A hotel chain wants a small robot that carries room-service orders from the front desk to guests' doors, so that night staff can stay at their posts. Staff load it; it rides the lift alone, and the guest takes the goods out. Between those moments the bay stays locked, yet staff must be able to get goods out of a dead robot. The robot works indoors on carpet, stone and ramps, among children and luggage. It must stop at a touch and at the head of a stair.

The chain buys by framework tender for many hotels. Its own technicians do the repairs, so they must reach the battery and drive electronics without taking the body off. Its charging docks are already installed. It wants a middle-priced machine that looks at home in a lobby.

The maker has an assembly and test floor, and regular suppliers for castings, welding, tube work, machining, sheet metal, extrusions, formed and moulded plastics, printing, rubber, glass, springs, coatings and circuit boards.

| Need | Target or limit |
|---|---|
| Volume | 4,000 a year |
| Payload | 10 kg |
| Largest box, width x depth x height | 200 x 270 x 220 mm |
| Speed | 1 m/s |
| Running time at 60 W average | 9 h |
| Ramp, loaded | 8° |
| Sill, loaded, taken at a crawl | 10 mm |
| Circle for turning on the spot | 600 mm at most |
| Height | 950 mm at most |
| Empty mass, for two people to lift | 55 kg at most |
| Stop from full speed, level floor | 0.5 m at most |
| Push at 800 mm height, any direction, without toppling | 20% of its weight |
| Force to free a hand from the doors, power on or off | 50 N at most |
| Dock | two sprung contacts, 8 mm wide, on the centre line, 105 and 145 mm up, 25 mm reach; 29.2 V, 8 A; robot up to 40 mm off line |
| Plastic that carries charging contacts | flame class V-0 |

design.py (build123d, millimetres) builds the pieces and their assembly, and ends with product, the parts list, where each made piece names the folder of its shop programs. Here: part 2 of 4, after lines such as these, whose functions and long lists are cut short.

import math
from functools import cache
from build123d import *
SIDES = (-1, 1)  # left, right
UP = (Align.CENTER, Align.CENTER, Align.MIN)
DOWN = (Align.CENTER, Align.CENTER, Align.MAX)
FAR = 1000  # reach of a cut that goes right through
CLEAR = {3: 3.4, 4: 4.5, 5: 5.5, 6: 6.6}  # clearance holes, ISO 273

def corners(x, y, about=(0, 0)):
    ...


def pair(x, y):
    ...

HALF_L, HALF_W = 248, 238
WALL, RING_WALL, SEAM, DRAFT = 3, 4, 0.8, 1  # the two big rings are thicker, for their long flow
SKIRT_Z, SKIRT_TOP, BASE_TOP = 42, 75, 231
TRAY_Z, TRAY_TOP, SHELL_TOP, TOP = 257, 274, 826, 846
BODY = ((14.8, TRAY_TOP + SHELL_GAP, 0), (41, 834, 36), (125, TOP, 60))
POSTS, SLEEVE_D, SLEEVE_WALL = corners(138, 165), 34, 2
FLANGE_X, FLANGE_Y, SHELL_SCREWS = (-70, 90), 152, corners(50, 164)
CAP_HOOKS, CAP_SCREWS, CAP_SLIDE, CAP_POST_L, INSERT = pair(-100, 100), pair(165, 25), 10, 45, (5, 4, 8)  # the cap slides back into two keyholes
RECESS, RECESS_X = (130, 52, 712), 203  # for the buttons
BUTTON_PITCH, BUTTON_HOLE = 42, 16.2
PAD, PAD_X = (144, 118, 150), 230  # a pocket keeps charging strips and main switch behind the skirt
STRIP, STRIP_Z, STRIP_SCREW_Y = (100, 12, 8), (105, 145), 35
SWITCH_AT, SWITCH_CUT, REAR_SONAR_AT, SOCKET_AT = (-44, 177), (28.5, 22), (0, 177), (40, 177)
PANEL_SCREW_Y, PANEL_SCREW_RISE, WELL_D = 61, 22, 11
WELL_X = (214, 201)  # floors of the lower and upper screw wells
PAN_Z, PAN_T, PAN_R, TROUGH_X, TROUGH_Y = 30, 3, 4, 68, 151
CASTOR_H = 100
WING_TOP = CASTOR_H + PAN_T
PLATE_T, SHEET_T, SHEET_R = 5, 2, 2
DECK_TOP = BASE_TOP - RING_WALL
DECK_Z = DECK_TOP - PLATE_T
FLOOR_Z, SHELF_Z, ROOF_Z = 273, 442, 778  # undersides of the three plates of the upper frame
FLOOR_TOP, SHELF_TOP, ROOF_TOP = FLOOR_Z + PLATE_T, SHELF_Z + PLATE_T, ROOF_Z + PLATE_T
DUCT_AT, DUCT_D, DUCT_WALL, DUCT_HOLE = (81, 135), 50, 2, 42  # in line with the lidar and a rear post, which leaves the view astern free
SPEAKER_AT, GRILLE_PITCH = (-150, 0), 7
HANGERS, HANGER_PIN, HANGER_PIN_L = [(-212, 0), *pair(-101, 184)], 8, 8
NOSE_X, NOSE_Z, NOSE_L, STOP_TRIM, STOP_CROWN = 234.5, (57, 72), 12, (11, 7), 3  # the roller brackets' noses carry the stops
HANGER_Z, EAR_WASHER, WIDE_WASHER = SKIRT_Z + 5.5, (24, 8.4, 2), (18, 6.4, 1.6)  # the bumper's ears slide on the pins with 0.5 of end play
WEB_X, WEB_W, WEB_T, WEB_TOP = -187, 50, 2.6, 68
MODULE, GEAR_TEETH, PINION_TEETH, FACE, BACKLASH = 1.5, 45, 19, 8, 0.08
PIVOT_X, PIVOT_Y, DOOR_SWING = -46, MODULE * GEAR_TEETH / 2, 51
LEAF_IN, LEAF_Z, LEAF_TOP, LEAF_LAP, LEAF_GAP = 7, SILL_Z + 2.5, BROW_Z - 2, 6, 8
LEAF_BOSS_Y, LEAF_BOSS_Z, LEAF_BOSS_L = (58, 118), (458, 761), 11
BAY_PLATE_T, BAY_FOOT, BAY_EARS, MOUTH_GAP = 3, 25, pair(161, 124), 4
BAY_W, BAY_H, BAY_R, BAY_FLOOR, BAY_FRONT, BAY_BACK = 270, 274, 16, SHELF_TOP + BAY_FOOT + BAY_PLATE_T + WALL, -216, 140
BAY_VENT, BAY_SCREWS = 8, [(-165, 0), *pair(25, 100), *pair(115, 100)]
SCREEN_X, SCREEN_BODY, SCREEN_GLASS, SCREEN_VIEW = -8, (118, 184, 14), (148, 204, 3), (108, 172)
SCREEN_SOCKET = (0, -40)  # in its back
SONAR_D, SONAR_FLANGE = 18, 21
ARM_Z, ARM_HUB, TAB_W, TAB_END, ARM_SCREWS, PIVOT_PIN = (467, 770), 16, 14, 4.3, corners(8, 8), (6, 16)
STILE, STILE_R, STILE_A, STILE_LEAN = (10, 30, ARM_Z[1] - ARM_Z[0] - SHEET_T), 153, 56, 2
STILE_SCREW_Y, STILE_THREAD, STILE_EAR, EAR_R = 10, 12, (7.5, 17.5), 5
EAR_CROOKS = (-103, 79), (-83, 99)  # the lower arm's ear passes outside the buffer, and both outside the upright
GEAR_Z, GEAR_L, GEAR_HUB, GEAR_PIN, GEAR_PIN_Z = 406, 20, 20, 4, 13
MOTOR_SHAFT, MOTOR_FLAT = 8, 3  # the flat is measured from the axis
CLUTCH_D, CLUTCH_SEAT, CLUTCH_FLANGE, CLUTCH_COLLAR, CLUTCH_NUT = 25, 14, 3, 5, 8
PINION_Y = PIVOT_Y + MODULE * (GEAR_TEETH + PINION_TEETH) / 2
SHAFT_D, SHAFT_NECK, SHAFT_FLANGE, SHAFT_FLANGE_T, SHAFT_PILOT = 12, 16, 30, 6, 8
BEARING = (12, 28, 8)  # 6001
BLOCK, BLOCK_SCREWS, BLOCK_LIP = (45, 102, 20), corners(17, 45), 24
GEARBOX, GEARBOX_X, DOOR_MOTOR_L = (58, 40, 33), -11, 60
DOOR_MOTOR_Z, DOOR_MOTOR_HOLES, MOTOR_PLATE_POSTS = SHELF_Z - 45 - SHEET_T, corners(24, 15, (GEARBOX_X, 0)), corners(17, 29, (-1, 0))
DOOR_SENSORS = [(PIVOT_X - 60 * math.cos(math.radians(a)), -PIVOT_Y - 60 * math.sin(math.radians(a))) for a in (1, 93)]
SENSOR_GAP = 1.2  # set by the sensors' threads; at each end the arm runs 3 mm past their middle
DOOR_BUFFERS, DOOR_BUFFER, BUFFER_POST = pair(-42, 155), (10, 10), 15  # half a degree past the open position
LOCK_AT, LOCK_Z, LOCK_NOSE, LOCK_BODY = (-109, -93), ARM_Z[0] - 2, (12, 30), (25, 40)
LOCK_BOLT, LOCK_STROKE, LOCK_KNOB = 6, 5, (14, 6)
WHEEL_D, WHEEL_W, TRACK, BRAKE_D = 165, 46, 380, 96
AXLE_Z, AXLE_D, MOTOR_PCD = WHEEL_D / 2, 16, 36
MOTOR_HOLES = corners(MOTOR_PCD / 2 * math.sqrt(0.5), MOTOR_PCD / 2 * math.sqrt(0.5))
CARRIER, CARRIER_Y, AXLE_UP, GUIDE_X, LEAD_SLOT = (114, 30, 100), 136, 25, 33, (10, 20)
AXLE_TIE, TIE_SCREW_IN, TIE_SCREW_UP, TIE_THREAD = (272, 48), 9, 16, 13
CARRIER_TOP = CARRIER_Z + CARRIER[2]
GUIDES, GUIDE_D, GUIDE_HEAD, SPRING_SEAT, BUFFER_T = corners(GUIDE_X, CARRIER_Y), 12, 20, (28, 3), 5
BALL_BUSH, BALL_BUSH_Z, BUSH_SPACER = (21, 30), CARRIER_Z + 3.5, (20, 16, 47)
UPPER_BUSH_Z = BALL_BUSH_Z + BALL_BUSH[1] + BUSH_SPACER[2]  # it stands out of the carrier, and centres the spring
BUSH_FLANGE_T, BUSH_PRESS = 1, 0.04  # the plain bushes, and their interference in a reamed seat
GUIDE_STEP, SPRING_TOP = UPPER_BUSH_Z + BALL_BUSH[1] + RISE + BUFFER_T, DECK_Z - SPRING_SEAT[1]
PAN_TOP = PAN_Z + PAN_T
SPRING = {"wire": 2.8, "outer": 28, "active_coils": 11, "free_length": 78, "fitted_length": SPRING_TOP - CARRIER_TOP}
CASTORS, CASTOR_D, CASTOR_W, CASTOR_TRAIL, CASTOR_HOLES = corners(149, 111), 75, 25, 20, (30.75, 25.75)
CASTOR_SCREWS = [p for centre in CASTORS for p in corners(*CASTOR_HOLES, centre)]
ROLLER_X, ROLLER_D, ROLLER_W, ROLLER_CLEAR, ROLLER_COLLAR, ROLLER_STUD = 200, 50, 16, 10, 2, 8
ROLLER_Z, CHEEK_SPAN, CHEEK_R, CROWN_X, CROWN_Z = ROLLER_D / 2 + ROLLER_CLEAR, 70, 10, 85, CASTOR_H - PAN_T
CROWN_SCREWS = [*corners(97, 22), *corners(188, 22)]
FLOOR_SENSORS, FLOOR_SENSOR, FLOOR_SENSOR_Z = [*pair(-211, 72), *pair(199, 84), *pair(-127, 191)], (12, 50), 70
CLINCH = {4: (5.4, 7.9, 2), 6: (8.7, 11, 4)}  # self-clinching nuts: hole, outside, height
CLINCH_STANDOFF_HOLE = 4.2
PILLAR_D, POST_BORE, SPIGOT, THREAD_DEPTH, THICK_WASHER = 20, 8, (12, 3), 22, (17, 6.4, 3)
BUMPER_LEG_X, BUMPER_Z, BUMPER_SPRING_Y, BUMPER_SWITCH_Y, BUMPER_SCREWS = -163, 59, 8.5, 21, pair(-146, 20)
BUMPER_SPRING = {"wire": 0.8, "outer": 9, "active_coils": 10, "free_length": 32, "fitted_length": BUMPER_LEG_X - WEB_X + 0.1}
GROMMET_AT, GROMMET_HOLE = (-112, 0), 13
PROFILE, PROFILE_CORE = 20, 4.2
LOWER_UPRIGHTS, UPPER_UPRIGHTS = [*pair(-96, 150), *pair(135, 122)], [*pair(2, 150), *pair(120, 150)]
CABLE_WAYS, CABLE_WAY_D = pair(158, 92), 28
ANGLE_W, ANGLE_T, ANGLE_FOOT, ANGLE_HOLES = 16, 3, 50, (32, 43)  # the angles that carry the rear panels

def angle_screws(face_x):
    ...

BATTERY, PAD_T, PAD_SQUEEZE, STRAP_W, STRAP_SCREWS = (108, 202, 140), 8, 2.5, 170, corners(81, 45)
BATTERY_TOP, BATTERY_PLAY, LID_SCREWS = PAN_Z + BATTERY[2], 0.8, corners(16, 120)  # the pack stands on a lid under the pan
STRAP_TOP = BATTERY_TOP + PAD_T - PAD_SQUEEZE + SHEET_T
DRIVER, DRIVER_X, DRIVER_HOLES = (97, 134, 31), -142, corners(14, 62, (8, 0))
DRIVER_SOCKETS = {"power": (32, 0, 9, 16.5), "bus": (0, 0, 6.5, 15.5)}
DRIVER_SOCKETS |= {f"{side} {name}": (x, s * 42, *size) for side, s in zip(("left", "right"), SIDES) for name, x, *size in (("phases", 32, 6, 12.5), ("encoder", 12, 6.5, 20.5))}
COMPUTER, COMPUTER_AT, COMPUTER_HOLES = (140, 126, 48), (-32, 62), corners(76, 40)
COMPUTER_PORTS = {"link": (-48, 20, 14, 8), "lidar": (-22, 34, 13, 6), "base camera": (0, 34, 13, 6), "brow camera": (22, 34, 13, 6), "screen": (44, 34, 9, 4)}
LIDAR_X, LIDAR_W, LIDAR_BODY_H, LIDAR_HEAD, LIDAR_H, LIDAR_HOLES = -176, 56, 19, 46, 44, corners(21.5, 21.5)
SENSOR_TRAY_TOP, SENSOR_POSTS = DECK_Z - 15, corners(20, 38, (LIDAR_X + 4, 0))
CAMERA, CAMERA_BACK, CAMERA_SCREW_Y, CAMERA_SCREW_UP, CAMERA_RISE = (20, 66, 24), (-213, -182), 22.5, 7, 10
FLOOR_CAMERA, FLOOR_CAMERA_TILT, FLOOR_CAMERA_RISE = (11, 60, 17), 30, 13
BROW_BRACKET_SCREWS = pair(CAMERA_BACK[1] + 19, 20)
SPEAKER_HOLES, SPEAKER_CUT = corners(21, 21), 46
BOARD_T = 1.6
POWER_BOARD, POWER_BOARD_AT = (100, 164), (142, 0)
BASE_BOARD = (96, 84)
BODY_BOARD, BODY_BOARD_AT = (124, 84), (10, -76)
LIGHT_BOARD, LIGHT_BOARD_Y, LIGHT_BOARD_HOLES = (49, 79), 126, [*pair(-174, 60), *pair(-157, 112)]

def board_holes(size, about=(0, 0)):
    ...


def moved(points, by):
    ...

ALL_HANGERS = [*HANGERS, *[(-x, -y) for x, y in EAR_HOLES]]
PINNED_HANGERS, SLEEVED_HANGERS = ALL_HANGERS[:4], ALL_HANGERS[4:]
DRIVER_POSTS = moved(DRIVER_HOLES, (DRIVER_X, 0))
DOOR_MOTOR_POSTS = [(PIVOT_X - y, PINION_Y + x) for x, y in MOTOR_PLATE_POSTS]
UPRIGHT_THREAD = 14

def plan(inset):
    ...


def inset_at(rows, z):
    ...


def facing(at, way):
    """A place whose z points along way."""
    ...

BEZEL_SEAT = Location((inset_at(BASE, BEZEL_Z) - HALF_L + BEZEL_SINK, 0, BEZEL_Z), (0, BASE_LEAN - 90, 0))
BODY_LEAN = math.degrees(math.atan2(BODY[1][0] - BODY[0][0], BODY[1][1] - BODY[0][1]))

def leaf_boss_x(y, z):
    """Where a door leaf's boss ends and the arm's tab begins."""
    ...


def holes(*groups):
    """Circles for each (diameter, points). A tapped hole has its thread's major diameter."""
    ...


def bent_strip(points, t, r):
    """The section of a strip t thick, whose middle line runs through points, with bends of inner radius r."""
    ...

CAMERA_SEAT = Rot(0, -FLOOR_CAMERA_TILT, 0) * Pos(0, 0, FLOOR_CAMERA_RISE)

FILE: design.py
def make_brow_camera_bracket():
    """Its leg leans forward, and the floor camera hangs under it."""
    mid = SHEET_T / 2
    knee, tip = (mid * math.tan(math.radians(45 - FLOOR_CAMERA_TILT / 2)), mid), (CAMERA_SEAT * Pos(mid, 0, 5)).position
    with BuildPart() as bracket:
        extrude(bent_strip([(26, mid), knee, (tip.X, tip.Z)], SHEET_T, SHEET_R), CAMERA_SCREW_Y + 6, both=True)
        extrude(holes((CLEAR[3], moved(BROW_BRACKET_SCREWS, (-CAMERA_BACK[1], 0)))), SHEET_T, mode=Mode.SUBTRACT)
        with Locations(*[CAMERA_SEAT * facing((0, s * CAMERA_SCREW_Y, 0), "-x") for s in SIDES]):
            Hole(CLEAR[3] / 2, SHEET_T + 1)
    return bracket.part


def make_door_motor_plate():
    with BuildPart() as plate:
        with BuildSketch():
            with Locations((GEARBOX_X, 0)):
                RectangleRounded(66, 72, 5)
            add(holes((CLEAR[4], DOOR_MOTOR_HOLES + MOTOR_PLATE_POSTS), (14, [(0, 0)])), mode=Mode.SUBTRACT)
        extrude(amount=SHEET_T)
    return plate.part


STILE_SHIFT = STILE[2] / 2 * math.tan(math.radians(STILE_LEAN))


def on_ear(side, level, points):
    """Points about the middle of a stile's end, as seen from its door's pivot."""
    return [tuple((Rot(0, 0, -side * STILE_A) * Pos(x + SIDES[level] * STILE_SHIFT - STILE_R, y)).position)[:2] for x, y in points]


def make_door_stile():
    with BuildPart() as stile:
        Box(*STILE[:2], FAR)
        with Locations(Rot(0, -STILE_LEAN, 0)):
            Box(FAR, FAR, STILE[2], mode=Mode.INTERSECT)
            with Locations(*[(s * STILE_SHIFT, side * STILE_SCREW_Y, s * STILE[2] / 2) for s in SIDES for side in SIDES]):
                Hole(2.5, STILE_THREAD)
    return stile.part


def door_arm(side, level):
    """A fan from the pivot, which is its origin, to two tabs for the leaf, bent down, and an ear for the stile. Level 0 is the lower arm, 1 the upper."""
    mid = SHEET_T / 2
    hole_z = LEAF_BOSS_Z[level] - ARM_Z[level]
    tabs = [(leaf_boss_x(y, LEAF_BOSS_Z[level]) - PIVOT_X, y - PIVOT_Y) for y in LEAF_BOSS_Y]
    neck = 12
    with BuildPart() as arm:
        with BuildSketch() as outline:
            roots = [(x + neck, y + k * TAB_W / 2) for x, y in tabs for k in (-1, 1)]
            ear = [*on_ear(1, level, [*pair(-STILE_EAR[0], STILE_EAR[1]), STILE_EAR]), EAR_CROOKS[level]]
            fan = [(x, side * y) for x, y in [(-2, 1 - ARM_HUB), *roots, *ear, (8, ARM_HUB - 4)]]
            Polygon(*fan[::-side], align=None)
            fillet([outline.vertices().sort_by_distance((x, side * y))[0] for x, y in ear], EAR_R)
            Circle(ARM_HUB)
            middle = [(sum(x for x, _ in tabs) * f / 2, side * sum(y for _, y in tabs) * f / 2) for f in (0.72,)]
            add(holes((30, middle), (CLEAR[5], on_ear(side, level, pair(0, STILE_SCREW_Y)))), mode=Mode.SUBTRACT)
            add(holes((PIVOT_PIN[0], [(0, 0)])) if level else holes((SHAFT_PILOT + 0.2, [(0, 0)]), (CLEAR[4], ARM_SCREWS)), mode=Mode.SUBTRACT)
        extrude(amount=SHEET_T)
        for x, y in tabs:
            extrude(Pos(x, side * y) * bent_strip([(neck, mid), (mid, mid), (mid, hole_z - TAB_END)], SHEET_T, SHEET_R), TAB_W / 2, both=True)
            with Locations(facing((x, side * y, hole_z), "-x")):
                Hole(CLEAR[3] / 2, SHEET_T + 1)
    return arm.part


def make_lower_left_door_arm():
    return door_arm(-1, 0)


def make_lower_right_door_arm():
    return door_arm(1, 0)


def make_upper_left_door_arm():
    return door_arm(-1, 1)


def make_upper_right_door_arm():
    return door_arm(1, 1)


def turned(profile):
    """A solid of revolution from its (radius, z) outline, bottom to top."""
    with BuildPart() as part:
        with BuildSketch(Plane.XZ):
            Polygon((0, profile[0][1]), *profile, (0, profile[-1][1]), align=None)
        revolve(axis=Axis.Z)
    return part.part


def steps(*lands, edge=0.5):
    """The outline of a stepped shaft from its (diameter, from, to), with both ends chamfered."""
    points = [(d / 2, z) for d, *ends in lands for z in ends]
    (r0, z0), (r1, z1) = points[0], points[-1]
    return [(r0 - edge, z0), (r0, z0 + edge), *points[1:-1], (r1, z1 - edge), (r1 - edge, z1)]


PILLAR = steps((PILLAR_D, 0, DECK_Z - WING_TOP))
HANGER = steps((PILLAR_D, 0, CASTOR_H - HANGER_Z))
SLOT_H = FLOOR_Z - DECK_TOP
SLOT_POST = steps((SPIGOT[0], -SPIGOT[1], 0), (PILLAR_D, 0, SLOT_H), (SPIGOT[0], SLOT_H, SLOT_H + SPIGOT[1]), edge=1)
GUIDE_POST = steps((GUIDE_HEAD, 0, SPRING_TOP - GUIDE_STEP), (SPRING_SEAT[0], SPRING_TOP - GUIDE_STEP, DECK_Z - GUIDE_STEP))
NECK_Z = SHELF_Z - ARM_Z[0]
DOOR_SHAFT = steps((SHAFT_D - 0.01, GEAR_Z - ARM_Z[0], NECK_Z), (SHAFT_NECK, NECK_Z, -SHAFT_FLANGE_T), (SHAFT_FLANGE, -SHAFT_FLANGE_T, 0), (SHAFT_PILOT, 0, SHEET_T))
GEAR_BLANK = steps((MODULE * (GEAR_TEETH + 2), 0, FACE), (GEAR_HUB, FACE, GEAR_L - 2), (SHAFT_NECK, GEAR_L - 2, GEAR_L - 0.2), edge=0.3)
PINION_BLANK = steps((MODULE * (PINION_TEETH + 2), 0, FACE), edge=0.3)


def tapped_rod(profile):
    with BuildPart() as rod:
        add(turned(profile))
        with Locations((0, 0, 0), (0, 0, profile[-1][1])):
            Hole(3, THREAD_DEPTH)
    return rod.part


def make_pillar():
    return tapped_rod(PILLAR)


def make_skirt_hanger():
    return tapped_rod(HANGER)


def make_guide_post():
    """It stands on a guide shaft; its flange keeps the spring down while the deck is off."""
    return tapped_rod(GUIDE_POST)


def ring(outer, inner, height):
    with BuildPart() as part:
        Cylinder(outer / 2, height, align=UP)
        Hole(inner / 2)
    return part.part


def make_slot_post():
    with BuildPart() as post:
        add(turned(SLOT_POST))
        Hole(POST_BORE / 2)
    return post.part


def make_cable_duct():
    return ring(DUCT_D, DUCT_D - 2 * DUCT_WALL, FLOOR_Z - DECK_TOP - 0.5)


def coil(sizes):
    return ring(sizes["outer"], sizes["outer"] - 2 * sizes["wire"], sizes["fitted_length"])


def make_suspension_spring():
    return coil(SPRING)


def make_bumper_spring():
    return coil(BUMPER_SPRING)


def make_wheel_carrier():
    with BuildPart() as carrier:
        with Locations((0, 0, -AXLE_UP)):
            Box(*CARRIER, align=UP)
        with Locations(*[(s * GUIDE_X, 0, CARRIER_TOP - AXLE_Z) for s in SIDES]):  # H7 seats, each for two LM12UU ball bushes
            Hole(GUIDE_D / 2 + 0.5)
            CounterSinkHole(BALL_BUSH[0] / 2, BALL_BUSH[0] / 2 + 0.4, CARRIER_TOP - BALL_BUSH_Z, 90)
        extrude(Plane.XZ * holes((AXLE_D + 0.5, [(0, 0)]), (CLEAR[6], MOTOR_HOLES)), CARRIER[1], both=True, mode=Mode.SUBTRACT)
        with Locations((0, CARRIER[1] / 2)):  # open toward the wheel, so that the motor's lead slips in with its plugs on
            Box(*LEAD_SLOT, CARRIER[2], align=(Align.CENTER, Align.MAX, Align.MIN), mode=Mode.SUBTRACT)
        with Locations(*[facing((x, -TIE_SCREW_IN, z), "+x") for x, z in corners(CARRIER[0] / 2, TIE_SCREW_UP)]):
            Hole(2.5, TIE_THREAD)
    return carrier.part


def make_bush_spacer():
    return ring(*BUSH_SPACER)


def make_axle_tie():
    with BuildPart() as tie:
        with BuildSketch():
            RectangleRounded(*AXLE_TIE[::-1], 4)
            add(holes((CLEAR[5] + 0.5, corners(TIE_SCREW_UP, CARRIER_Y - TIE_SCREW_IN))), mode=Mode.SUBTRACT)
        extrude(amount=PAN_T)
    return tie.part


def make_bearing_block():
    with BuildPart() as block:
        Box(*BLOCK, align=DOWN)
        with Locations(*pair(0, PIVOT_Y)):  # seats for two 6001 bearings each
            Hole(BLOCK_LIP / 2)
            CounterSinkHole(BEARING[1] / 2, BEARING[1] / 2 + 0.4, 2 * BEARING[2] + 0.1, 90)
        with Locations(*BLOCK_SCREWS):
            Hole(CLEAR[4] / 2)
    return block.part


def make_door_shaft():
    with BuildPart() as shaft:
        add(turned(DOOR_SHAFT))
        with Locations(*ARM_SCREWS):
            Hole(2, SHAFT_FLANGE_T)
        with Locations(facing((0, 0, GEAR_Z + GEAR_PIN_Z - ARM_Z[0]), "+y")):
            Hole(GEAR_PIN / 2)
    return shaft.part


def tooth_gaps(teeth):
    """The gaps of an involute spur gear, 20 degrees, with a tooth on +x."""
    pitch, pressure = MODULE * teeth / 2, math.radians(20)
    base, root, tip = pitch * math.cos(pressure), pitch - 1.25 * MODULE, pitch + 1.1 * MODULE

    def flank(radius, side):
        roll = math.acos(min(base / radius, 1))
        half = (math.pi * MODULE / 2 + BACKLASH) / (2 * pitch) + math.tan(roll) - roll - math.tan(pressure) + pressure
        return (radius * math.cos(half), side * radius * math.sin(half))

    start = max(base, root + 0.2)
    with BuildSketch(mode=Mode.PRIVATE) as gap:
        with BuildLine():
            for side in SIDES:
                Spline(*[flank(start + (tip - start) * k / 5, side) for k in range(6)])
            Polyline(flank(start, -1), flank(root, -1), flank(root, 1), flank(start, 1))
            Line(flank(tip, -1), (tip + MODULE, 0))
            Line(flank(tip, 1), (tip + MODULE, 0))
        make_face()
    return Sketch([Rot(0, 0, 360 * (k + 0.5) / teeth) * gap.face() for k in range(teeth)])


def make_door_gear():
    with BuildPart() as gear:
        add(turned(GEAR_BLANK))
        extrude(tooth_gaps(GEAR_TEETH), FACE, dir=(0, 0, 1), mode=Mode.SUBTRACT)
        Hole(SHAFT_D / 2)
        with Locations(facing((0, 0, GEAR_PIN_Z), "+y")):
            Hole(GEAR_PIN / 2)
    return gear.part


def make_door_pinion():
    with BuildPart() as pinion:
        add(turned(PINION_BLANK))
        extrude(tooth_gaps(PINION_TEETH), FACE, dir=(0, 0, 1), mode=Mode.SUBTRACT)
        Hole(CLUTCH_SEAT / 2)  # H7, on the torque limiter's bush
    return pinion.part


def profile_outline():
    """Slot profile 20 x 20, slot 6."""
    edge = PROFILE / 2
    side = [(edge, 0.8 - edge), (edge, -3), (8.2, -3), (8.2, -5.4), (6.7, -5.4), (4.2, -2.9), (4.2, 2.9), (6.7, 5.4), (8.2, 5.4), (8.2, 3), (edge, 3), (edge, edge - 0.8)]
    return [(x * c - y * s, x * s + y * c) for c, s in ((1, 0), (0, 1), (-1, 0), (0, -1)) for x, y in side]


def upright(length):
    with BuildPart() as bar:
        with BuildSketch():
            Polygon(*profile_outline(), align=None)
            Circle(PROFILE_CORE / 2, mode=Mode.SUBTRACT)
        extrude(amount=length)
        with Locations((0, 0, 0), (0, 0, length)):
            Hole(2.5, UPRIGHT_THREAD)
    return bar.part


def make_lower_upright():
    return upright(SHELF_Z - FLOOR_TOP)


def make_upper_upright():
    return upright(ROOF_Z - SHELF_TOP)


def make_charging_strip():
    with BuildPart() as strip:
        Box(*STRIP, align=UP)
        fillet(strip.edges().filter_by(Axis.X), 1)
        with Locations(*[(s * STRIP_SCREW_Y, 0) for s in SIDES]):
            Hole(2)
    return strip.part


# ======== Boards, bare


def bare_board(size):
    with BuildPart() as board:
        with BuildSketch():
            RectangleRounded(*size, 3)
            add(holes((3.2, board_holes(size))), mode=Mode.SUBTRACT)
        extrude(amount=BOARD_T)
    return board.part


def make_power_board():
    return bare_board(POWER_BOARD)


def make_base_board():
    return bare_board(BASE_BOARD)


def make_body_board():
    return bare_board(BODY_BOARD)


def make_light_board():
    with BuildPart() as board:
        with BuildSketch():
            add(plan(LIGHT_BOARD[0]))
            add(plan(LIGHT_BOARD[1]), mode=Mode.SUBTRACT)
            Rectangle(HALF_L, 2 * LIGHT_BOARD_Y, align=(Align.MAX, Align.CENTER), mode=Mode.INTERSECT)
            add(holes((3.2, LIGHT_BOARD_HOLES)), mode=Mode.SUBTRACT)
        extrude(amount=BOARD_T)
    return board.part



KEY = {3: 2, 4: 2.5, 5: 3, 6: 4}
STANDOFF = {3: (5.5, 4), 4: (7, 6)}  # across flats, stud


def hex_prism(across, height):
    with BuildPart() as prism:
        with BuildSketch():
            RegularPolygon(across / 2, 6, major_radius=False)
        extrude(amount=height)
    return prism.part


def socket_screw(d, length, head, key):
    with BuildPart() as screw:
        add(turned([(0.38 * d, -length), (d / 2, 0.12 * d - length), *head]))
        with Locations((0, 0, head[-1][1])):
            add(hex_prism(key, -0.4 * d), mode=Mode.SUBTRACT)
    return screw.part


@cache
def make_cap_screw(d, length):  # ISO 4762
    r = {3: 2.75, 4: 3.5, 5: 4.25, 6: 5}[d]
    return socket_screw(d, length, [(d / 2, 0), (r, 0), (r, 0.9 * d), (0.9 * r, d)], d - 1)


@cache
def make_button_screw(d, length):  # ISO 7380
    r = {3: 2.85, 4: 3.8, 5: 4.75, 6: 5.25}[d]
    return socket_screw(d, length, [(d / 2, 0), (r, 0), (r, 0.08 * d), (0.9 * r, 0.22 * d), (0.7 * r, 0.41 * d), (0.42 * d, 0.55 * d)], KEY[d])


@cache
def make_countersunk_screw(d, length):  # ISO 10642
    return socket_screw(d, length, [(d / 2, -0.62 * d), (1.12 * d, 0)], KEY[d])


def make_hex_screw(d, length, across, height):  # ISO 4017
    with BuildPart() as screw:
        add(hex_prism(across, height))
        add(turned([(0.38 * d, -length), (d / 2, 0.12 * d - length), (d / 2, 0)]))
    return screw.part


@cache
def make_tapping_screw(length):  # pan head, 2.9
    with BuildPart() as screw:
        add(turned([(0.3, -length), (1.45, 2.3 - length), (1.45, 0), (2.75, 0), (2.75, 1.4), (1.8, 2.4)]))
        with Locations(*[Location((0, 0, 2.4), (0, 0, a)) for a in (0, 90)]):
            Box(3, 0.7, 2.6, mode=Mode.SUBTRACT)
    return screw.part


def make_set_screw():  # ISO 4026, M3 x 4
    return socket_screw(3, 4, [(1.5, 0)], 1.5)


def make_shoulder_screw(d, length, thread, thread_length, head, height):  # after ISO 7379
    return socket_screw(thread, thread_length, [(thread / 2, 0), (d / 2, 0), (d / 2, length), (head / 2, length), (head / 2, length + height)], KEY[thread])


@cache
def make_standoff(d, length):
    """Male-female hexagon standoff."""
    across, stud = STANDOFF[d]
    with BuildPart() as standoff:
        add(hex_prism(across, length))
        Cylinder(d / 2, stud, align=DOWN)
        with Locations((0, 0, length)):
            Hole(d / 2, 2 * d + 1)
    return standoff.part


@cache
def make_nut(d, across, height):
    with BuildPart() as nut:
        add(hex_prism(across, height))
        Hole(d / 2)
    return nut.part


def make_pivot_pin():  # its head drives the sheet into a groove under the shank, which holds it both ways
    r, length = PIVOT_PIN[0] / 2, PIVOT_PIN[1]
    return turned([(4.1, -0.3), (4.1, 0), (r, 0), (r, length - 2), (r - 1, length)])


SHAFT_L, SHAFT_STUD = GUIDE_STEP - PAN_TOP, 15


def make_guide_shaft():
    with BuildPart() as shaft:
        add(turned(steps((GUIDE_D - 0.01, 0, SHAFT_L), (6, SHAFT_L, SHAFT_L + SHAFT_STUD))))
        with Locations(facing((0, 0, 0), "-z")):
            Hole(3, THREAD_DEPTH)
    return shaft.part


def make_guide_bush():
    with BuildPart() as bush:
        add(turned(steps((BALL_BUSH[0] - 0.03, 0, BALL_BUSH[1]))))
        Hole(GUIDE_D / 2 + 0.02)
    return bush.part


ROLLER_OUT, ROLLER_THREAD = ROLLER_COLLAR + ROLLER_W, 10


def make_roller_stud():
    """Stud and inner ring in one, with a socket for the key."""
    with BuildPart() as stud:
        add(turned(steps((ROLLER_STUD, -ROLLER_THREAD, 0), (14, 0, ROLLER_COLLAR - 0.1), (10, ROLLER_COLLAR - 0.1, ROLLER_OUT - 3), (14, ROLLER_OUT - 3, ROLLER_OUT))))
        with Locations((0, 0, ROLLER_OUT)):
            add(hex_prism(5, -4), mode=Mode.SUBTRACT)
    return stud.part


def make_roller_wheel():
    with BuildPart() as wheel:
        with Locations((0, 0, ROLLER_OUT)):
            Cylinder(ROLLER_D / 2, ROLLER_W, align=DOWN)
            fillet(wheel.edges().filter_by(GeomType.CIRCLE), 3)
            CounterBoreHole(5.05, 8, 3.1)
    return wheel.part


def make_bumper_stop():
    """Edge trim that grips a nose, whose end lies on x = 0."""
    with BuildPart() as trim:
        with BuildSketch():
            with Locations((STOP_CROWN, 0)):
                RectangleRounded(*STOP_TRIM, 1.5, align=(Align.MAX, Align.CENTER))
            Rectangle(NOSE_L, PAN_T, align=(Align.MAX, Align.CENTER), mode=Mode.SUBTRACT)
        extrude(amount=NOSE_Z[1] - NOSE_Z[0])
    return trim.part


CLUTCH_SCREW = facing((CLUTCH_SEAT / 2, 0, -CLUTCH_FLANGE - CLUTCH_COLLAR / 2), "+x")


def make_clutch_hub():
    """Collar, lined flange, bush and thread; the pinion lies on z = 0."""
    with BuildPart() as hub:
        add(turned(steps((CLUTCH_SEAT, -CLUTCH_FLANGE - CLUTCH_COLLAR, -CLUTCH_FLANGE), (CLUTCH_D, -CLUTCH_FLANGE, 0), (CLUTCH_SEAT - 0.06, 0, FACE), (CLUTCH_SEAT, FACE, FACE + CLUTCH_NUT + 1), edge=0.3)))
        with BuildSketch():  # the bore's flat takes the torque, the set screw only its play
            Circle(MOTOR_SHAFT / 2)
            split(bisect_by=Plane.YZ.offset(MOTOR_FLAT), keep=Keep.BOTTOM)
        extrude(amount=CLUTCH_D, both=True, mode=Mode.SUBTRACT)
        with Locations(CLUTCH_SCREW):
            Hole(1.5, CLUTCH_SEAT / 2)
    return hub.part


def make_clutch_nut():
    """Lining, keyed thrust ring, disc spring and the locked nut that sets it to 410 N."""
    with BuildPart() as nut:
        add(turned([(CLUTCH_D / 2, 0), (CLUTCH_D / 2, 3), (CLUTCH_SEAT / 2 + 1, 4)]))
        with Locations((0, 0, 4)):
            add(hex_prism(19, CLUTCH_NUT - 4))
        Hole(CLUTCH_SEAT / 2)
    return nut.part


def make_clinch_nut(d):
    hole, outside, height = CLINCH[d]
    with BuildPart() as nut:
        Cylinder(outside / 2, height, align=UP)
        Cylinder(hole / 2, 0.9, align=DOWN)
        Hole(d / 2)
    return nut.part


def make_insert():
    with BuildPart() as insert:
        Cylinder(INSERT[0] / 2, INSERT[2], align=DOWN)
        Hole(INSERT[1] / 2)
    return insert.part


def make_clinch_standoff(length):  # its head is pressed flush into the sheet
    return ring(CLINCH_STANDOFF_HOLE, 3, length)


def make_door_buffer():
    return turned(steps((4, -6, 0), (DOOR_BUFFER[0], 0, DOOR_BUFFER[1])))


def make_flanged_bush(bore, length, flange):
    with BuildPart() as bush:
        add(turned(steps((bore + 2 + BUSH_PRESS, BUSH_FLANGE_T - length, 0), (flange, 0, BUSH_FLANGE_T), edge=0.3)))
        Hole(bore / 2 + 0.02)
    return bush.part


def make_bearing_inner_ring():
    return ring(17.1, BEARING[0], BEARING[2])


def make_bearing_outer_ring():
    return ring(BEARING[1], 17.2, BEARING[2])


def make_spring_pin():  # ISO 8752, 4 x 20; drawn as fitted, and 4.5 across when free
    return ring(GEAR_PIN, 2.4, GEAR_HUB)


def make_grommet(hole, bore, sheet):
    with BuildPart() as grommet:
        add(turned(steps((hole + 3, -2, 0), (hole, 0, sheet), (hole + 3, sheet, sheet + 2), edge=1)))
        Hole(bore / 2)
    return grommet.part


def make_tie_mount():
    with BuildPart() as mount:
        Box(19, 19, 1.5, align=UP)
        Box(8, 8, 5, align=UP)
        with Locations((0, 0, 2.5)):
            Box(4.5, 9, 2, mode=Mode.SUBTRACT)
    return mount.part


HUB_IN = TRACK / 2 - WHEEL_W / 2 - CARRIER_Y - CARRIER[1] / 2  # from the carrier's face, where z = 0, to the wheel
HUB_OUT, BRAKE_END, STACK_IN = HUB_IN + WHEEL_W, HUB_IN + 6.5, HUB_IN + 14.5


def make_hub_motor_stator():
    """Axle, flange, spring-applied brake, two sealed bearings and the stack of 27 slots."""
    with BuildPart() as stator:
        add(turned(steps((AXLE_D, -20, 0), (48, 0, 3), (BRAKE_D, 3, BRAKE_END), (32, BRAKE_END, STACK_IN), (104, STACK_IN, HUB_OUT - 12), (32, HUB_OUT - 12, HUB_OUT - 4))))
        with BuildSketch(Plane.XY.offset(STACK_IN)):
            with PolarLocations(45, 27):
                Rectangle(16, 4)
        extrude(amount=WHEEL_W, mode=Mode.SUBTRACT)
        with Locations(*MOTOR_HOLES):
            Hole(3, 12)
    return stator.part


def make_hub_motor_rotor():
    with BuildPart() as rotor:
        add(turned([(62, HUB_IN + 1), (64, HUB_IN + 3), (64, HUB_OUT - 3), (62, HUB_OUT - 1), (24, HUB_OUT - 1)]))
        add(turned(steps((BRAKE_D + 2, HUB_IN, BRAKE_END + 0.1), (32.1, BRAKE_END + 0.1, STACK_IN - 1), (105, STACK_IN - 1, HUB_OUT - 11), (32.1, HUB_OUT - 11, HUB_OUT - 3.9))), mode=Mode.SUBTRACT)
        with Locations((0, 0, HUB_OUT - 1)):
            with PolarLocations(56, 6):
                Hole(3.5, 2)
    return rotor.part


def make_hub_motor_tyre():
    with BuildPart() as tyre:
        with BuildSketch(Plane.XZ) as section:
            with Locations((64, HUB_IN)):
                Rectangle(WHEEL_D / 2 - 64, WHEEL_W, align=(Align.MIN, Align.MIN))
            fillet(section.vertices().group_by(Axis.X)[-1], 10)
            with Locations(*[(WHEEL_D / 2, HUB_IN + WHEEL_W / 2 + s * 7) for s in SIDES]):
                Rectangle(4, 2.5, mode=Mode.SUBTRACT)
        revolve(axis=Axis.Z)
    return tyre.part


CASTOR_AXLE = facing((CASTOR_TRAIL, 0, CASTOR_D / 2 - CASTOR_H), "-y")

def make_castor_plate():
    with BuildPart() as plate:
        with BuildSketch():
            RectangleRounded(77, 67, 6)
            add(holes((CLEAR[6], corners(*CASTOR_HOLES))), mode=Mode.SUBTRACT)
        extrude(amount=-2.5)
        add(turned([(5, -16.6), (7.4, -14.1), (5, -14.1), (5, -6.9), (23, -6.9), (18, -2.5)]))  # king pin and upper race
    return plate.part


def make_castor_fork():
    with BuildPart() as fork:
        with BuildSketch(Plane.XZ):
            axle = CASTOR_AXLE.position
            Polygon((-25, -20), (axle.X - 7, axle.Z - 7), (axle.X + 10, axle.Z), (25, -11.5), (-25, -11.5), align=None)
            with Locations((axle.X, axle.Z)):
                Circle(10.4)
        extrude(amount=18.5, both=True)
        with Locations((0, 0, -14)):
            Box(120, 32, CASTOR_H, align=DOWN, mode=Mode.SUBTRACT)
        add(turned([(25, -11.5), (23, -7)]))  # lower race
        Hole(5.1, 15)
        with Locations(CASTOR_AXLE):
            Cylinder(4, 38)
        with Locations(*[CASTOR_AXLE * Pos(0, 0, s * 19.2) for s in SIDES]):  # the axle is riveted
            Cylinder(6.5, 1.4)
    return fork.part


def make_castor_wheel():
    with BuildPart() as wheel:
        with Locations(CASTOR_AXLE):
            Cylinder(CASTOR_D / 2, CASTOR_W)
        fillet(wheel.edges().filter_by(GeomType.CIRCLE), 6)
        with Locations(*[CASTOR_AXLE * Pos(0, 0, s * CASTOR_W / 2) for s in SIDES]):
            Cylinder(26, 8, mode=Mode.SUBTRACT)
        with Locations(CASTOR_AXLE):
            Cylinder(9, 31.6)
            Hole(4.1)
    return wheel.part


def make_battery():
    with BuildPart() as battery:
        Box(*BATTERY, align=UP)
        fillet(battery.edges().filter_by(Axis.Z), 5)
        fillet(battery.edges().group_by(Axis.Z)[-1], 3)
    return battery.part


def make_motor_driver():
    with BuildPart() as driver:
        Box(DRIVER[0], DRIVER[1], 2, align=UP)
        Box(DRIVER[0], DRIVER[1] - 22, DRIVER[2], align=UP)
        with Locations(*DRIVER_HOLES):
            Hole(CLEAR[3] / 2)
        with Locations((-28, 0, DRIVER[2])):
            with GridLocations(0, 8, 1, 12):
                Box(34, 4, 8, mode=Mode.SUBTRACT)
        for x, y, length, width in DRIVER_SOCKETS.values():
            with Locations((x, y, DRIVER[2])):
                Box(length, width, 8, align=DOWN, mode=Mode.SUBTRACT)
        with Locations(*[(x, y, DRIVER[2] - 1) for x, y in pair(DRIVER_SOCKETS["power"][0], 3.6)]):  # pins of the XT60
            Cylinder(2, 7, align=DOWN)
    return driver.part


AERIAL_Y = (-40, 0, 40)


def make_computer():
    with BuildPart() as computer:
        Box(COMPUTER[0] + 24, COMPUTER[1] - 26, 2, align=UP)
        Box(*COMPUTER, align=UP)
        with Locations(*COMPUTER_HOLES):
            Hole(CLEAR[4] / 2)
        with Locations((0, 0, COMPUTER[2])):
            with GridLocations(0, 8, 1, 15):
                Box(COMPUTER[0], 5, 12, mode=Mode.SUBTRACT)
        for y, z, width, height in COMPUTER_PORTS.values():
            with Locations((COMPUTER[0] / 2, y, z)):
                Box(20, width, height, mode=Mode.SUBTRACT)
    return computer.part


def make_aerial():
    with BuildPart() as aerial:
        Cylinder(4.5, 18, rotation=(0, -90, 0), align=UP)
        with Locations((-18, 0, -6)):
            Cone(5.5, 3.5, 80, align=UP)
    return aerial.part


def make_lidar():
    with BuildPart() as lidar:
        with BuildSketch():
            RectangleRounded(LIDAR_W, LIDAR_W, 6)
        extrude(amount=LIDAR_BODY_H)
        Cylinder(LIDAR_HEAD / 2, LIDAR_H, align=UP)
        fillet(lidar.edges().group_by(Axis.Z)[-1], 3)
        with Locations(*LIDAR_HOLES):
            Hole(1.5, 6)
        with Locations((LIDAR_W / 2, 0, 7)):
            Box(12, 9, 3.5, mode=Mode.SUBTRACT)
    return lidar.part


def make_depth_camera():
    """It looks along -x; its back lies on x = 0."""
    with BuildPart() as camera:
        with BuildSketch(Plane.YZ):
            RectangleRounded(CAMERA[1], CAMERA[2], 5)
        extrude(amount=-CAMERA[0])
        extrude(Plane.YZ.offset(-CAMERA[0]) * holes((11, [(-17, 0), (17, 0)]), (7, [(0, 0)])), 1.5, mode=Mode.SUBTRACT)
        extrude(Plane.YZ * holes((3, [(s * CAMERA_SCREW_Y, CAMERA_SCREW_UP) for s in SIDES])), -6, mode=Mode.SUBTRACT)
        with Locations((0, 0, CAMERA_SCREW_UP)):
            Box(13, 9, 3.5, mode=Mode.SUBTRACT)
    return camera.part


def make_floor_camera():
    """It looks along -x; its back lies on x = 0, its socket in the right end."""
    depth, width, height = FLOOR_CAMERA
    with BuildPart() as camera:
        with BuildSketch(Plane.YZ):
            RectangleRounded(width, height, 3)
        extrude(amount=-depth)
        extrude(Plane.YZ.offset(-depth) * holes((7, [(-20, 0), (20, 0)]), (5, [(0, 0)])), 1, mode=Mode.SUBTRACT)
        extrude(Plane.YZ * holes((3, [(s * CAMERA_SCREW_Y, 0) for s in SIDES])), -5, mode=Mode.SUBTRACT)
        with Locations((-depth / 2, width / 2, 0)):
            Box(3.5, 10, 9, mode=Mode.SUBTRACT)
    return camera.part


SONAR_L = 20


def make_sonar():
    """A barrel with a flange and two spring catches; its face looks along +z."""
    with BuildPart() as sonar:
        add(turned(steps((SONAR_D, -SONAR_L, 0), (SONAR_FLANGE, 0, 1.2))))
        with BuildSketch(Plane.XZ):
            barb = SONAR_D / 2
            Polygon((0.5 - barb, -9), (barb - 0.5, -9), (barb + 0.5, -WALL), (-barb - 0.5, -WALL), align=None)
        extrude(amount=1.5, both=True)
        with Locations((0, 0, 1.2)):
            Hole(7, 0.4)
        with Locations((0, 0, -SONAR_L)):
            Box(5, 10.5, 9, mode=Mode.SUBTRACT)
    return sonar.part


def make_screen():
    with BuildPart() as screen:
        with BuildSketch():
            RectangleRounded(*SCREEN_BODY[:2], 3)
        extrude(amount=-SCREEN_BODY[2])
        Box(*SCREEN_VIEW, SCREEN_GLASS[2], align=UP)
        with Locations((*SCREEN_SOCKET, -SCREEN_BODY[2])):
            Box(9, 3.5, 13, mode=Mode.SUBTRACT)
    return screen.part


def make_screen_border():  # the printed rim of the display's one cover glass, drawn as a solid of its own
    with BuildPart() as border:
        with BuildSketch():
            RectangleRounded(*SCREEN_GLASS[:2], 18)
        extrude(amount=SCREEN_GLASS[2])
        chamfer(border.edges().group_by(Axis.Z)[-1], 1.5)
        Box(*SCREEN_VIEW, 10, mode=Mode.SUBTRACT)
    return border.part


def make_speaker():
    """Its cone faces down."""
    with BuildPart() as speaker:
        with BuildSketch():
            RectangleRounded(52, 52, 5)
            add(holes((CLEAR[3], SPEAKER_HOLES)), mode=Mode.SUBTRACT)
        extrude(amount=2)
        add(turned([(24, 2), (14, 18), (20, 18), (20, 32)]))
        add(turned([(22, 0), (7, 11)]), mode=Mode.SUBTRACT)
        with Locations((21, 0, 10)):
            Box(8, 16, 1.5)
    return speaker.part


def make_bumper_switch():
    """Its shoulder lies on z = 0 behind the bracket; an M8 barrel guides the plunger."""
    with BuildPart() as switch:
        Box(12, 14, 20, align=DOWN)
        Cylinder(4, 10, align=UP)
        with Locations((0, 0, 10)):
            Hole(2.05, 20)
    return switch.part


def make_bumper_switch_plunger():
    return turned(steps((4, -2, BUMPER_LEG_X + SHEET_T - WEB_X + 0.1)))


DOOR_SENSOR_L = 40


def make_door_sensor():
    return turned(steps((8, -DOOR_SENSOR_L, 0)))


LOCK_L = LOCK_NOSE[1] + LOCK_BODY[1]


def make_door_lock():
    """Its threaded nose ends on z = 0."""
    with BuildPart() as lock:
        add(turned(steps((LOCK_BODY[0], -LOCK_L, -LOCK_NOSE[1]), (LOCK_NOSE[0], -LOCK_NOSE[1], 0))))
        Hole(LOCK_BOLT / 2)
    return lock.part


def make_door_lock_bolt():
    return turned(steps((LOCK_KNOB[0], -LOCK_L - LOCK_KNOB[1], -LOCK_L), (LOCK_BOLT - 0.05, -LOCK_L, LOCK_STROKE + 0.5)))


def make_floor_sensor():
    """Its lens lies on z = 0 and looks down."""
    with BuildPart() as sensor:
        add(turned(steps((FLOOR_SENSOR[0], 0, FLOOR_SENSOR[1]))))
        Hole(4.5, 0.6)
    return sensor.part


DOOR_MOTOR_NECK = facing((GEARBOX_X - GEARBOX[0] / 2, 0, -GEARBOX[2] / 2), "-x")


def make_door_motor():
    """Worm gearbox with its motor and Hall encoder; the mounting face lies on z = 0."""
    with BuildPart() as motor:
        with Locations((GEARBOX_X, 0, 0)):
            Box(*GEARBOX, align=DOWN)
        fillet(motor.edges().filter_by(Axis.Z), 3)
        Cylinder(6.5, 1, align=UP)
        with Locations(DOOR_MOTOR_NECK):
            Cylinder(15.75, DOOR_MOTOR_L - 8, align=UP)
            Cylinder(13, DOOR_MOTOR_L, align=UP)
        Hole(MOTOR_SHAFT / 2 + 0.05, 30)
        with Locations(*DOOR_MOTOR_HOLES):
            Hole(2, 7)
    return motor.part


def make_door_motor_shaft():
    with BuildPart() as shaft:
        add(turned(steps((MOTOR_SHAFT - 0.02, -29.9, 15), edge=0.4)))
        with Locations((MOTOR_FLAT + 3, 0, 3)):
            Box(6, 6, 12, align=UP, mode=Mode.SUBTRACT)
    return shaft.part


def button_body(collar, tabs):
    """A barrel for a 16 mm panel hole, with 2.8 mm tabs behind."""
    with BuildPart() as body:
        add(turned(steps((15, -24, -12), (16, -12, 0), *collar)))
        with Locations(*[(x, y, -24) for x, y in tabs]):
            Box(2.8, 0.5, 6, align=DOWN)
    return body.part


def make_stop_button():
    return button_body([(24, 0, 5)], corners(3.5, 3.5))


def make_stop_button_head():
    with BuildPart() as head:
        add(turned([(6.5, 5), (6.5, 11), (15, 11), (15, 22)]))
        fillet(head.edges().group_by(Axis.Z)[-1], 6)
    return head.part


def make_push_button():
    return button_body([(18, 0, 1.5), (12, 1.5, 2.3)], pair(0, 3.5))


def make_charging_socket():
    with BuildPart() as socket:
        add(button_body([(20, 0, 2)], pair(0, 3.5)))
        with Locations(*[(x, y, 2) for x, y in pair(0, 3)]):
            Hole(1.3, 10)
    return socket.part


def make_main_switch():
    with BuildPart() as switch:
        Box(31, 25, 2.2, align=UP)
        Box(SWITCH_CUT[0] - 0.2, SWITCH_CUT[1] - 0.2, 17, align=DOWN)
        with BuildSketch(Plane.XZ):
            Polygon((-12, 2), (12, 2), (12, 6.5), (0, 3.6), (-12, 3.2), align=None)  # rocker
            barb = SWITCH_CUT[0] / 2
            Polygon((0.2 - barb, -9), (barb - 0.2, -9), (barb + 0.5, -WALL), (-barb - 0.5, -WALL), align=None)  # spring catches
        extrude(amount=8, both=True)
        with Locations((-5, 0, -17), (5, 0, -17)):
            Box(0.8, 6.3, 9, align=DOWN)
    return switch.part


# ======== Where the copies stand


def at(points, z, way="+z"):
    return [facing((x, y, z), way) for x, y in points]


def across(x, y, heights, way):
    return [facing((x, side * y, z), way) for z in heights for side in SIDES]


HOME, QUARTER = [Location()], Rot(0, 0, 90)
PIVOTS = pair(PIVOT_X, PIVOT_Y)
HUBS = [facing((0, side * (CARRIER_Y + CARRIER[1] / 2), AXLE_Z), way) for side, way in zip(SIDES, ("-y", "+y"))]
BEARINGS = [Pos(x, y, SHELF_Z - k * BEARING[2]) for x, y in PIVOTS for k in (2, 1)]
ROLLERS = [facing((x, y, ROLLER_Z), "+y" if y > 0 else "-y") for x, y in corners(ROLLER_X, CHEEK_SPAN / 2 + PAN_T)]
LEAF_MIDDLE, CAP_POST_TOP = (LEAF_Z + LEAF_TOP) / 2, ROOF_TOP + CAP_POST_L
DOOR_MOTOR = Pos(PIVOT_X, PINION_Y, DOOR_MOTOR_Z) * QUARTER
BUMPER_SWITCHES = across(BUMPER_LEG_X + SHEET_T, BUMPER_SWITCH_Y, [BUMPER_Z], "-x")
BUTTONS = [facing((RECESS_X, k * BUTTON_PITCH, RECESS[2]), "+x") for k in (-1, 0, 1)]
SONARS = [BEZEL_SEAT, facing((PAD_X, *REAR_SONAR_AT), "+x")]
ANGLES = [Location((x - WALL, side * PANEL_SCREW_Y, z), turn) for x, z, turn in ((PAD_X, WING_TOP, (0, 0, 180)), (WELL_X[0], SHELF_TOP, (0, 0, 180)), (WELL_X[1], ROOF_Z, (0, 180, 0)), (PAD_X, DECK_Z, (0, 180, 0))) for side in SIDES]
STRIP_SCREWS = across(PAD_X, STRIP_SCREW_Y, STRIP_Z, "-x")
CAMERA_SCREW_Z, BROW_CAMERA = SENSOR_TRAY_TOP - CAMERA_RISE, Pos(CAMERA_BACK[1], 0, ROOF_TOP) * CAMERA_SEAT
PINION, SOCKET = Pos(PIVOT_X, PINION_Y, GEAR_Z) * QUARTER, facing((PAD_X, *SOCKET_AT), "+x")
AXLE_TIES = [facing((s * CARRIER[0] / 2, 0, AXLE_Z), way) for s, way in zip(SIDES, ("-x", "+x"))]
DRIVER_Z, POWER_BOARD_Z, BASE_BOARD_Z, BODY_BOARD_Z, LIGHT_BOARD_Z = WING_TOP + 20, WING_TOP + 10, STRAP_TOP + 10, FLOOR_TOP + 10, ROOF_TOP + 20
BOARD_SEATS = [(board_holes(POWER_BOARD, POWER_BOARD_AT), POWER_BOARD_Z), (board_holes(BASE_BOARD), BASE_BOARD_Z), (board_holes(BODY_BOARD, BODY_BOARD_AT), BODY_BOARD_Z), (LIGHT_BOARD_HOLES, LIGHT_BOARD_Z)]

ABOVE, BELOW, FRONT, BEHIND, LEFT, RIGHT = [0, 0, 1], [0, 0, -1], [-1, 0, 0], [1, 0, 0], [0, -1, 0], [0, 1, 0]
DRIVER_TOP, LINER_BACK, RISER_Y = DRIVER_Z + DRIVER[2], BAY_BACK + WALL, CABLE_WAYS[1][1]
TIES = {  # the copy that a mount sticks to, where, the way it faces, and the way of its bundle
    "left motor": ("Battery strap-1", (-46, -71, STRAP_TOP), ABOVE, [-0.8, 0.6, 0]),
    "right motor": ("Battery strap-1", (-46, 71, STRAP_TOP), ABOVE, [-0.8, -0.6, 0]),
    "left brake": ("Battery strap-1", (52, -75, STRAP_TOP), ABOVE, BEHIND),
    "right brake": ("Battery strap-1", (52, 75, STRAP_TOP), ABOVE, BEHIND),
    "drive": ("Battery strap-1", (30, -56, STRAP_TOP), ABOVE, FRONT),
    "drive front": ("Battery strap-1", (-24, -56, STRAP_TOP), ABOVE, FRONT),
    "link": ("Battery strap-1", (TROUGH_X - PAN_T, 16, 160), BEHIND, ABOVE),
    "bumper": ("Battery strap-1", (PAN_T - TROUGH_X, -16, 150), FRONT, BELOW),
    **{f"floor {k}": ("Battery strap-1", (x, y, 150), BEHIND if x > 0 else FRONT, ABOVE) for k, (x, y) in enumerate(corners(TROUGH_X - PAN_T, 74), 1)},
    **{f"floor {k}": ("Chassis pan-1", (x, y, WING_TOP), ABOVE, [0.6, math.copysign(0.8, -y), 0]) for k, (x, y) in enumerate(pair(-92, 122), 5)},
    "front sonar": ("Motor driver-1", (DRIVER_X, 19, DRIVER_TOP), ABOVE, FRONT),
    "rear sonar": ("Deck-1", (140, -38, DECK_Z), BELOW, BEHIND),
    "deck front": ("Deck-1", (-68, 45, DECK_Z), BELOW, BEHIND),
    "deck rear": ("Deck-1", (50, 68, DECK_Z), BELOW, [0.6, 0.8, 0]),
    "trunk low": ("Deck-1", (145, 92, DECK_Z), BELOW, [-0.8, 0.6, 0]),
    "trunk high": ("Floor plate-1", (118, 55, FLOOR_TOP), ABOVE, LEFT),
    "trunk": ("Floor plate-1", (120, -65, FLOOR_TOP), ABOVE, [-0.8, -0.6, 0]),
    "speaker": ("Floor plate-1", (-110, -75, FLOOR_TOP), ABOVE, [-0.6, 0.8, 0]),
    "left low": ("Bay liner-1", (LINER_BACK, -RISER_Y, 506), BEHIND, ABOVE),
    "left high": ("Bay liner-1", (LINER_BACK, -RISER_Y, 620), BEHIND, ABOVE),
    "left top": ("Bay liner-1", (LINER_BACK, -RISER_Y, 720), BEHIND, ABOVE),
    "panel": ("Bay liner-1", (LINER_BACK, -40, 650), BEHIND, RIGHT),
    "right low": ("Bay liner-1", (LINER_BACK, RISER_Y, 506), BEHIND, ABOVE),
    "right high": ("Bay liner-1", (LINER_BACK, RISER_Y, 620), BEHIND, ABOVE),
    "right top": ("Bay liner-1", (LINER_BACK, RISER_Y, 720), BEHIND, ABOVE),
    "left roof": ("Roof plate-1", (95, -RISER_Y, ROOF_TOP), ABOVE, FRONT),
    "left middle": ("Roof plate-1", (-25, -42, ROOF_TOP), ABOVE, FRONT),
    "light": ("Roof plate-1", (-100, -38, ROOF_TOP), ABOVE, FRONT),
    "right roof": ("Roof plate-1", (75, RISER_Y, ROOF_TOP), ABOVE, FRONT),
    "brow": ("Roof plate-1", (-48, 58, ROOF_TOP), ABOVE, FRONT),
}

PLACES = {
    "Chassis pan": HOME,
    "Body shell": HOME,
    "Top cap": HOME,
    "Light bar": HOME,
    "Brow window": HOME,
    "Base window": HOME,
    "Rear panel": HOME,
    "Body tray": HOME,
    "Base cover": HOME,
    "Rear base cover": HOME,
    "Post sleeve": at(POSTS, DECK_TOP),
    "Charging panel": HOME,
    "Sonar bezel": [BEZEL_SEAT],
    "Skirt half": [Rot(0, 0, 0), Rot(0, 0, 180)],
    "Skirt cushion": [Rot(0, 0, 0), Rot(0, 0, 180)],
    "Slot trim": [Pos(0, 0, BASE_TOP)],
    "Left door leaf": HOME,
    "Right door leaf": HOME,
    "Door seal": [Pos(inset_at(BODY, LEAF_MIDDLE) + LEAF_IN - HALF_L, 0, LEAF_MIDDLE) * Rot(0, BODY_LEAN, 0) * Rot(turn, 0, 0) for turn in (180, 0)],
    "Sill trim": [Pos(0, 0, SHELF_TOP)],
    "Bay liner": HOME,
    "Drip tray": [Pos(0, 0, BAY_FLOOR)],
    "Deck": [Pos(0, 0, DECK_Z)],
    "Floor plate": [Pos(0, 0, FLOOR_Z)],
    "Shelf plate": [Pos(0, 0, SHELF_Z)],
    "Roof plate": [Pos(0, 0, ROOF_Z)],
    "Bay plate": [Pos(0, 0, BAY_FLOOR - WALL - BAY_PLATE_T)],
    "Pillar": at(POSTS, WING_TOP),
    "Skirt hanger": at(ALL_HANGERS, HANGER_Z),
    "Guide post": at(GUIDES, GUIDE_STEP),
    "Slot post": at(POSTS, DECK_TOP),
    "Cable duct": at([DUCT_AT], DECK_TOP),
    "Lower upright": at(LOWER_UPRIGHTS, FLOOR_TOP),
    "Upper upright": at(UPPER_UPRIGHTS, SHELF_TOP),
    "Wheel carrier": [Rot(0, 0, turn) * Pos(0, CARRIER_Y, AXLE_Z) for turn in (180, 0)],
    "Bush spacer": at(GUIDES, BALL_BUSH_Z + BALL_BUSH[1]),
    "Axle tie": AXLE_TIES,
    "Suspension spring": at(GUIDES, CARRIER_TOP),
    "Bumper spring": across(BUMPER_LEG_X, BUMPER_SPRING_Y, [BUMPER_Z], "-x"),
    "Battery strap": HOME,
    "Battery lid": [facing((0, 0, PAN_Z), "-z")],
    "Battery pad": [Pos(0, 0, BATTERY_TOP - PAD_SQUEEZE)],
    "Panel angle": ANGLES,
    "Roller bracket": [Rot(0, 0, 180), Rot(0, 0, 0)],
    "Bumper bracket": [facing((BUMPER_LEG_X, 0, CROWN_Z), "-z")],
    "Sensor tray": [facing((CAMERA_BACK[0], 0, SENSOR_TRAY_TOP), "-z")],
    "Brow camera bracket": [Pos(CAMERA_BACK[1], 0, ROOF_TOP)],
    "Door motor plate": [DOOR_MOTOR],
    "Lower left door arm": [Pos(PIVOT_X, -PIVOT_Y, ARM_Z[0])],
    "Lower right door arm": [Pos(PIVOT_X, PIVOT_Y, ARM_Z[0])],
    "Upper left door arm": [Pos(PIVOT_X, -PIVOT_Y, ARM_Z[1])],
    "Upper right door arm": [Pos(PIVOT_X, PIVOT_Y, ARM_Z[1])],
    "Door stile": [Pos(PIVOT_X, s * PIVOT_Y, ARM_Z[1] - STILE[2] / 2) * Rot(0, 0, -s * STILE_A) * Pos(-STILE_R, 0) * Rot(0, STILE_LEAN, 0) for s in SIDES],
    "Bearing block": [Pos(PIVOT_X, 0, SHELF_Z)],
    "Door shaft": [place * QUARTER for place in at(PIVOTS, ARM_Z[0])],
    "Door gear": [place * QUARTER for place in at(PIVOTS, GEAR_Z)],
    "Door pinion": [PINION],
    "Charging strip": [facing((PAD_X, 0, z), "+x") * QUARTER for z in STRIP_Z],
    "Power board": at([POWER_BOARD_AT], POWER_BOARD_Z),
    "Base board": [Pos(0, 0, BASE_BOARD_Z)],
    "Body board": at([BODY_BOARD_AT], BODY_BOARD_Z),
    "Light board": [Pos(0, 0, LIGHT_BOARD_Z)],
    "Hub motor stator": HUBS,
    "Hub motor rotor": HUBS,
    "Hub motor tyre": HUBS,
    "Castor plate": at(CASTORS, CASTOR_H),
    "Castor fork": at(CASTORS, CASTOR_H),
    "Castor wheel": at(CASTORS, CASTOR_H),
    "Roller stud": ROLLERS,
    "Roller wheel": ROLLERS,
    "Roller nut": [place * facing((0, 0, -PAN_T), "-z") for place in ROLLERS],
    "Bumper stop": [Rot(0, 0, turn) * place for turn in (180, 0) for place in at(pair(NOSE_X, (CHEEK_SPAN + PAN_T) / 2), NOSE_Z[0])],
    "Guide shaft": at(GUIDES, PAN_TOP),
    "Guide bush": at(GUIDES, BALL_BUSH_Z) + at(GUIDES, UPPER_BUSH_Z),
    "Bump washer": at(GUIDES, GUIDE_STEP - BUFFER_T),
    "Rebound washer": at(GUIDES, PAN_TOP),
    "Pivot bush": at(PIVOTS, ROOF_TOP),
    "Bearing inner ring": BEARINGS,
    "Bearing outer ring": BEARINGS,
    "Door motor": [DOOR_MOTOR],
    "Door motor shaft": [DOOR_MOTOR],
    "Clutch hub": [PINION],
    "Clutch nut": [PINION * Pos(0, 0, FACE)],
    "Door sensor": at(DOOR_SENSORS, ARM_Z[0] - SENSOR_GAP),
    "Door lock": at([LOCK_AT], LOCK_Z),
    "Door lock bolt": at([LOCK_AT], LOCK_Z),
    "Floor sensor": at(FLOOR_SENSORS, FLOOR_SENSOR_Z),
    "Battery": [Pos(0, 0, PAN_Z)],
    "Motor driver": [Pos(DRIVER_X, 0, DRIVER_Z)],
    "Computer": at([COMPUTER_AT], FLOOR_TOP),
    "Aerial": [Pos(COMPUTER_AT[0] - COMPUTER[0] / 2, COMPUTER_AT[1] + y, FLOOR_TOP + 24) for y in AERIAL_Y],
    "Lidar": [Pos(LIDAR_X, 0, SENSOR_TRAY_TOP)],
    "Depth camera": [Pos(CAMERA_BACK[0], 0, CAMERA_SCREW_Z - CAMERA_SCREW_UP)],
    "Floor camera": [BROW_CAMERA],
    "Sonar": SONARS,
    "Screen": [Pos(SCREEN_X, 0, TOP)],
    "Screen border": [Pos(SCREEN_X, 0, TOP)],
    "Speaker": at([SPEAKER_AT], FLOOR_TOP),
    "Bumper switch": BUMPER_SWITCHES,
    "Bumper switch plunger": BUMPER_SWITCHES,
    "Stop button": BUTTONS[1:2],
    "Stop button head": BUTTONS[1:2],
    "Push button": BUTTONS[::2],
    "Charging socket": [SOCKET],
    "Button nut": [place * Pos(0, 0, -WALL - 3) for place in [*BUTTONS, SOCKET]],
    "Main switch": [facing((PAD_X, *SWITCH_AT), "+x") * QUARTER],
    "Grommet": at([GROMMET_AT], CASTOR_H),
    "Riser grommet": at(CABLE_WAYS, SHELF_Z) + at(CABLE_WAYS, ROOF_Z),
    "Tie mount": [Plane(point, x_dir=tuple(along), z_dir=tuple(way)).location for _, point, way, along in TIES.values()],
    "Pivot pin": at(PIVOTS, ARM_Z[1]),
    "Keyhole screw": at(CAP_HOOKS, ROOF_TOP, "-z"),
    "Bumper screw": at(PINNED_HANGERS, HANGER_Z, "-z"),
    "Gear pin": [facing((x - GEAR_HUB / 2, y, GEAR_Z + GEAR_PIN_Z), "+x") for x, y in PIVOTS],
    "Pinion screw": [PINION * CLUTCH_SCREW],
    "Clinch nut": at(CASTOR_SCREWS + CROWN_SCREWS, WING_TOP),
    "Pan nut": at(LID_SCREWS, PAN_TOP) + at(STRAP_SCREWS + angle_screws(PAD_X), CASTOR_H, "-z"),
    "Bracket nut": at(BUMPER_SCREWS, CROWN_Z - SHEET_T, "-z"),
    "Angle nut": [place * facing((ANGLE_T, 0, PANEL_SCREW_RISE), "+x") for place in ANGLES],
    "Spring guide": across(BUMPER_LEG_X + SHEET_T, BUMPER_SPRING_Y, [BUMPER_Z], "-x"),
    "Strap standoff": at(board_holes(BASE_BOARD), STRAP_TOP - SHEET_T),
    "Bumper washer": at(PINNED_HANGERS, HANGER_Z - HANGER_PIN_L),
    "Contact sleeve": STRIP_SCREWS,
    "Contact washer": [place * Pos(0, 0, WALL) for place in STRIP_SCREWS],
    "Door buffer": at(DOOR_BUFFERS, SHELF_TOP + BUFFER_POST),
    "Duct grommet": at([DUCT_AT], DECK_Z) + at([DUCT_AT], FLOOR_Z),
    "Cap insert": at(CAP_HOOKS + CAP_SCREWS, CAP_POST_TOP, "-z"),
    "Sensor nut": at(FLOOR_SENSORS, CASTOR_H, "-z") + at([LOCK_AT], SHELF_Z, "-z"),
    "Switch nut": across(BUMPER_LEG_X, BUMPER_SWITCH_Y, [BUMPER_Z], "-x") + at(DOOR_SENSORS, SHELF_Z, "-z"),
    "Skirt sleeve": at(SLEEVED_HANGERS, SKIRT_Z),
    "Skirt washer": at(SLEEVED_HANGERS, SKIRT_Z, "-z"),
    "Frame washer": at(POSTS, FLOOR_TOP),
    "Driver standoff": at(DRIVER_POSTS, WING_TOP),
    "Board standoff": [place for points, z in BOARD_SEATS[::2] for place in at(points, z - 10)],
    "Sensor standoff": at(SENSOR_POSTS, DECK_Z, "-z"),
    "Motor standoff": at(DOOR_MOTOR_POSTS, SHELF_Z, "-z"),
    "Bay standoff": at(BAY_SCREWS, SHELF_TOP),
    "Ear standoff": at(BAY_EARS, SHELF_TOP),
    "Buffer standoff": at(DOOR_BUFFERS, SHELF_TOP),
    "Light standoff": at(LIGHT_BOARD_HOLES, ROOF_TOP),
    "Shell standoff": at(SHELL_SCREWS, ROOF_TOP),
    "Cap standoff": at(CAP_HOOKS + CAP_SCREWS, CAP_POST_TOP, "-z"),
    "Castor screw": at(CASTOR_SCREWS, CASTOR_H - 2.5, "-z"),
    "Crown screw": at(CROWN_SCREWS, CROWN_Z, "-z"),
    "Post screw": at(POSTS, CASTOR_H, "-z") + at(GUIDES, PAN_Z, "-z") + at(ALL_HANGERS, WING_TOP),
    "Skirt screw": at(SLEEVED_HANGERS, SKIRT_Z - WIDE_WASHER[2], "-z"),
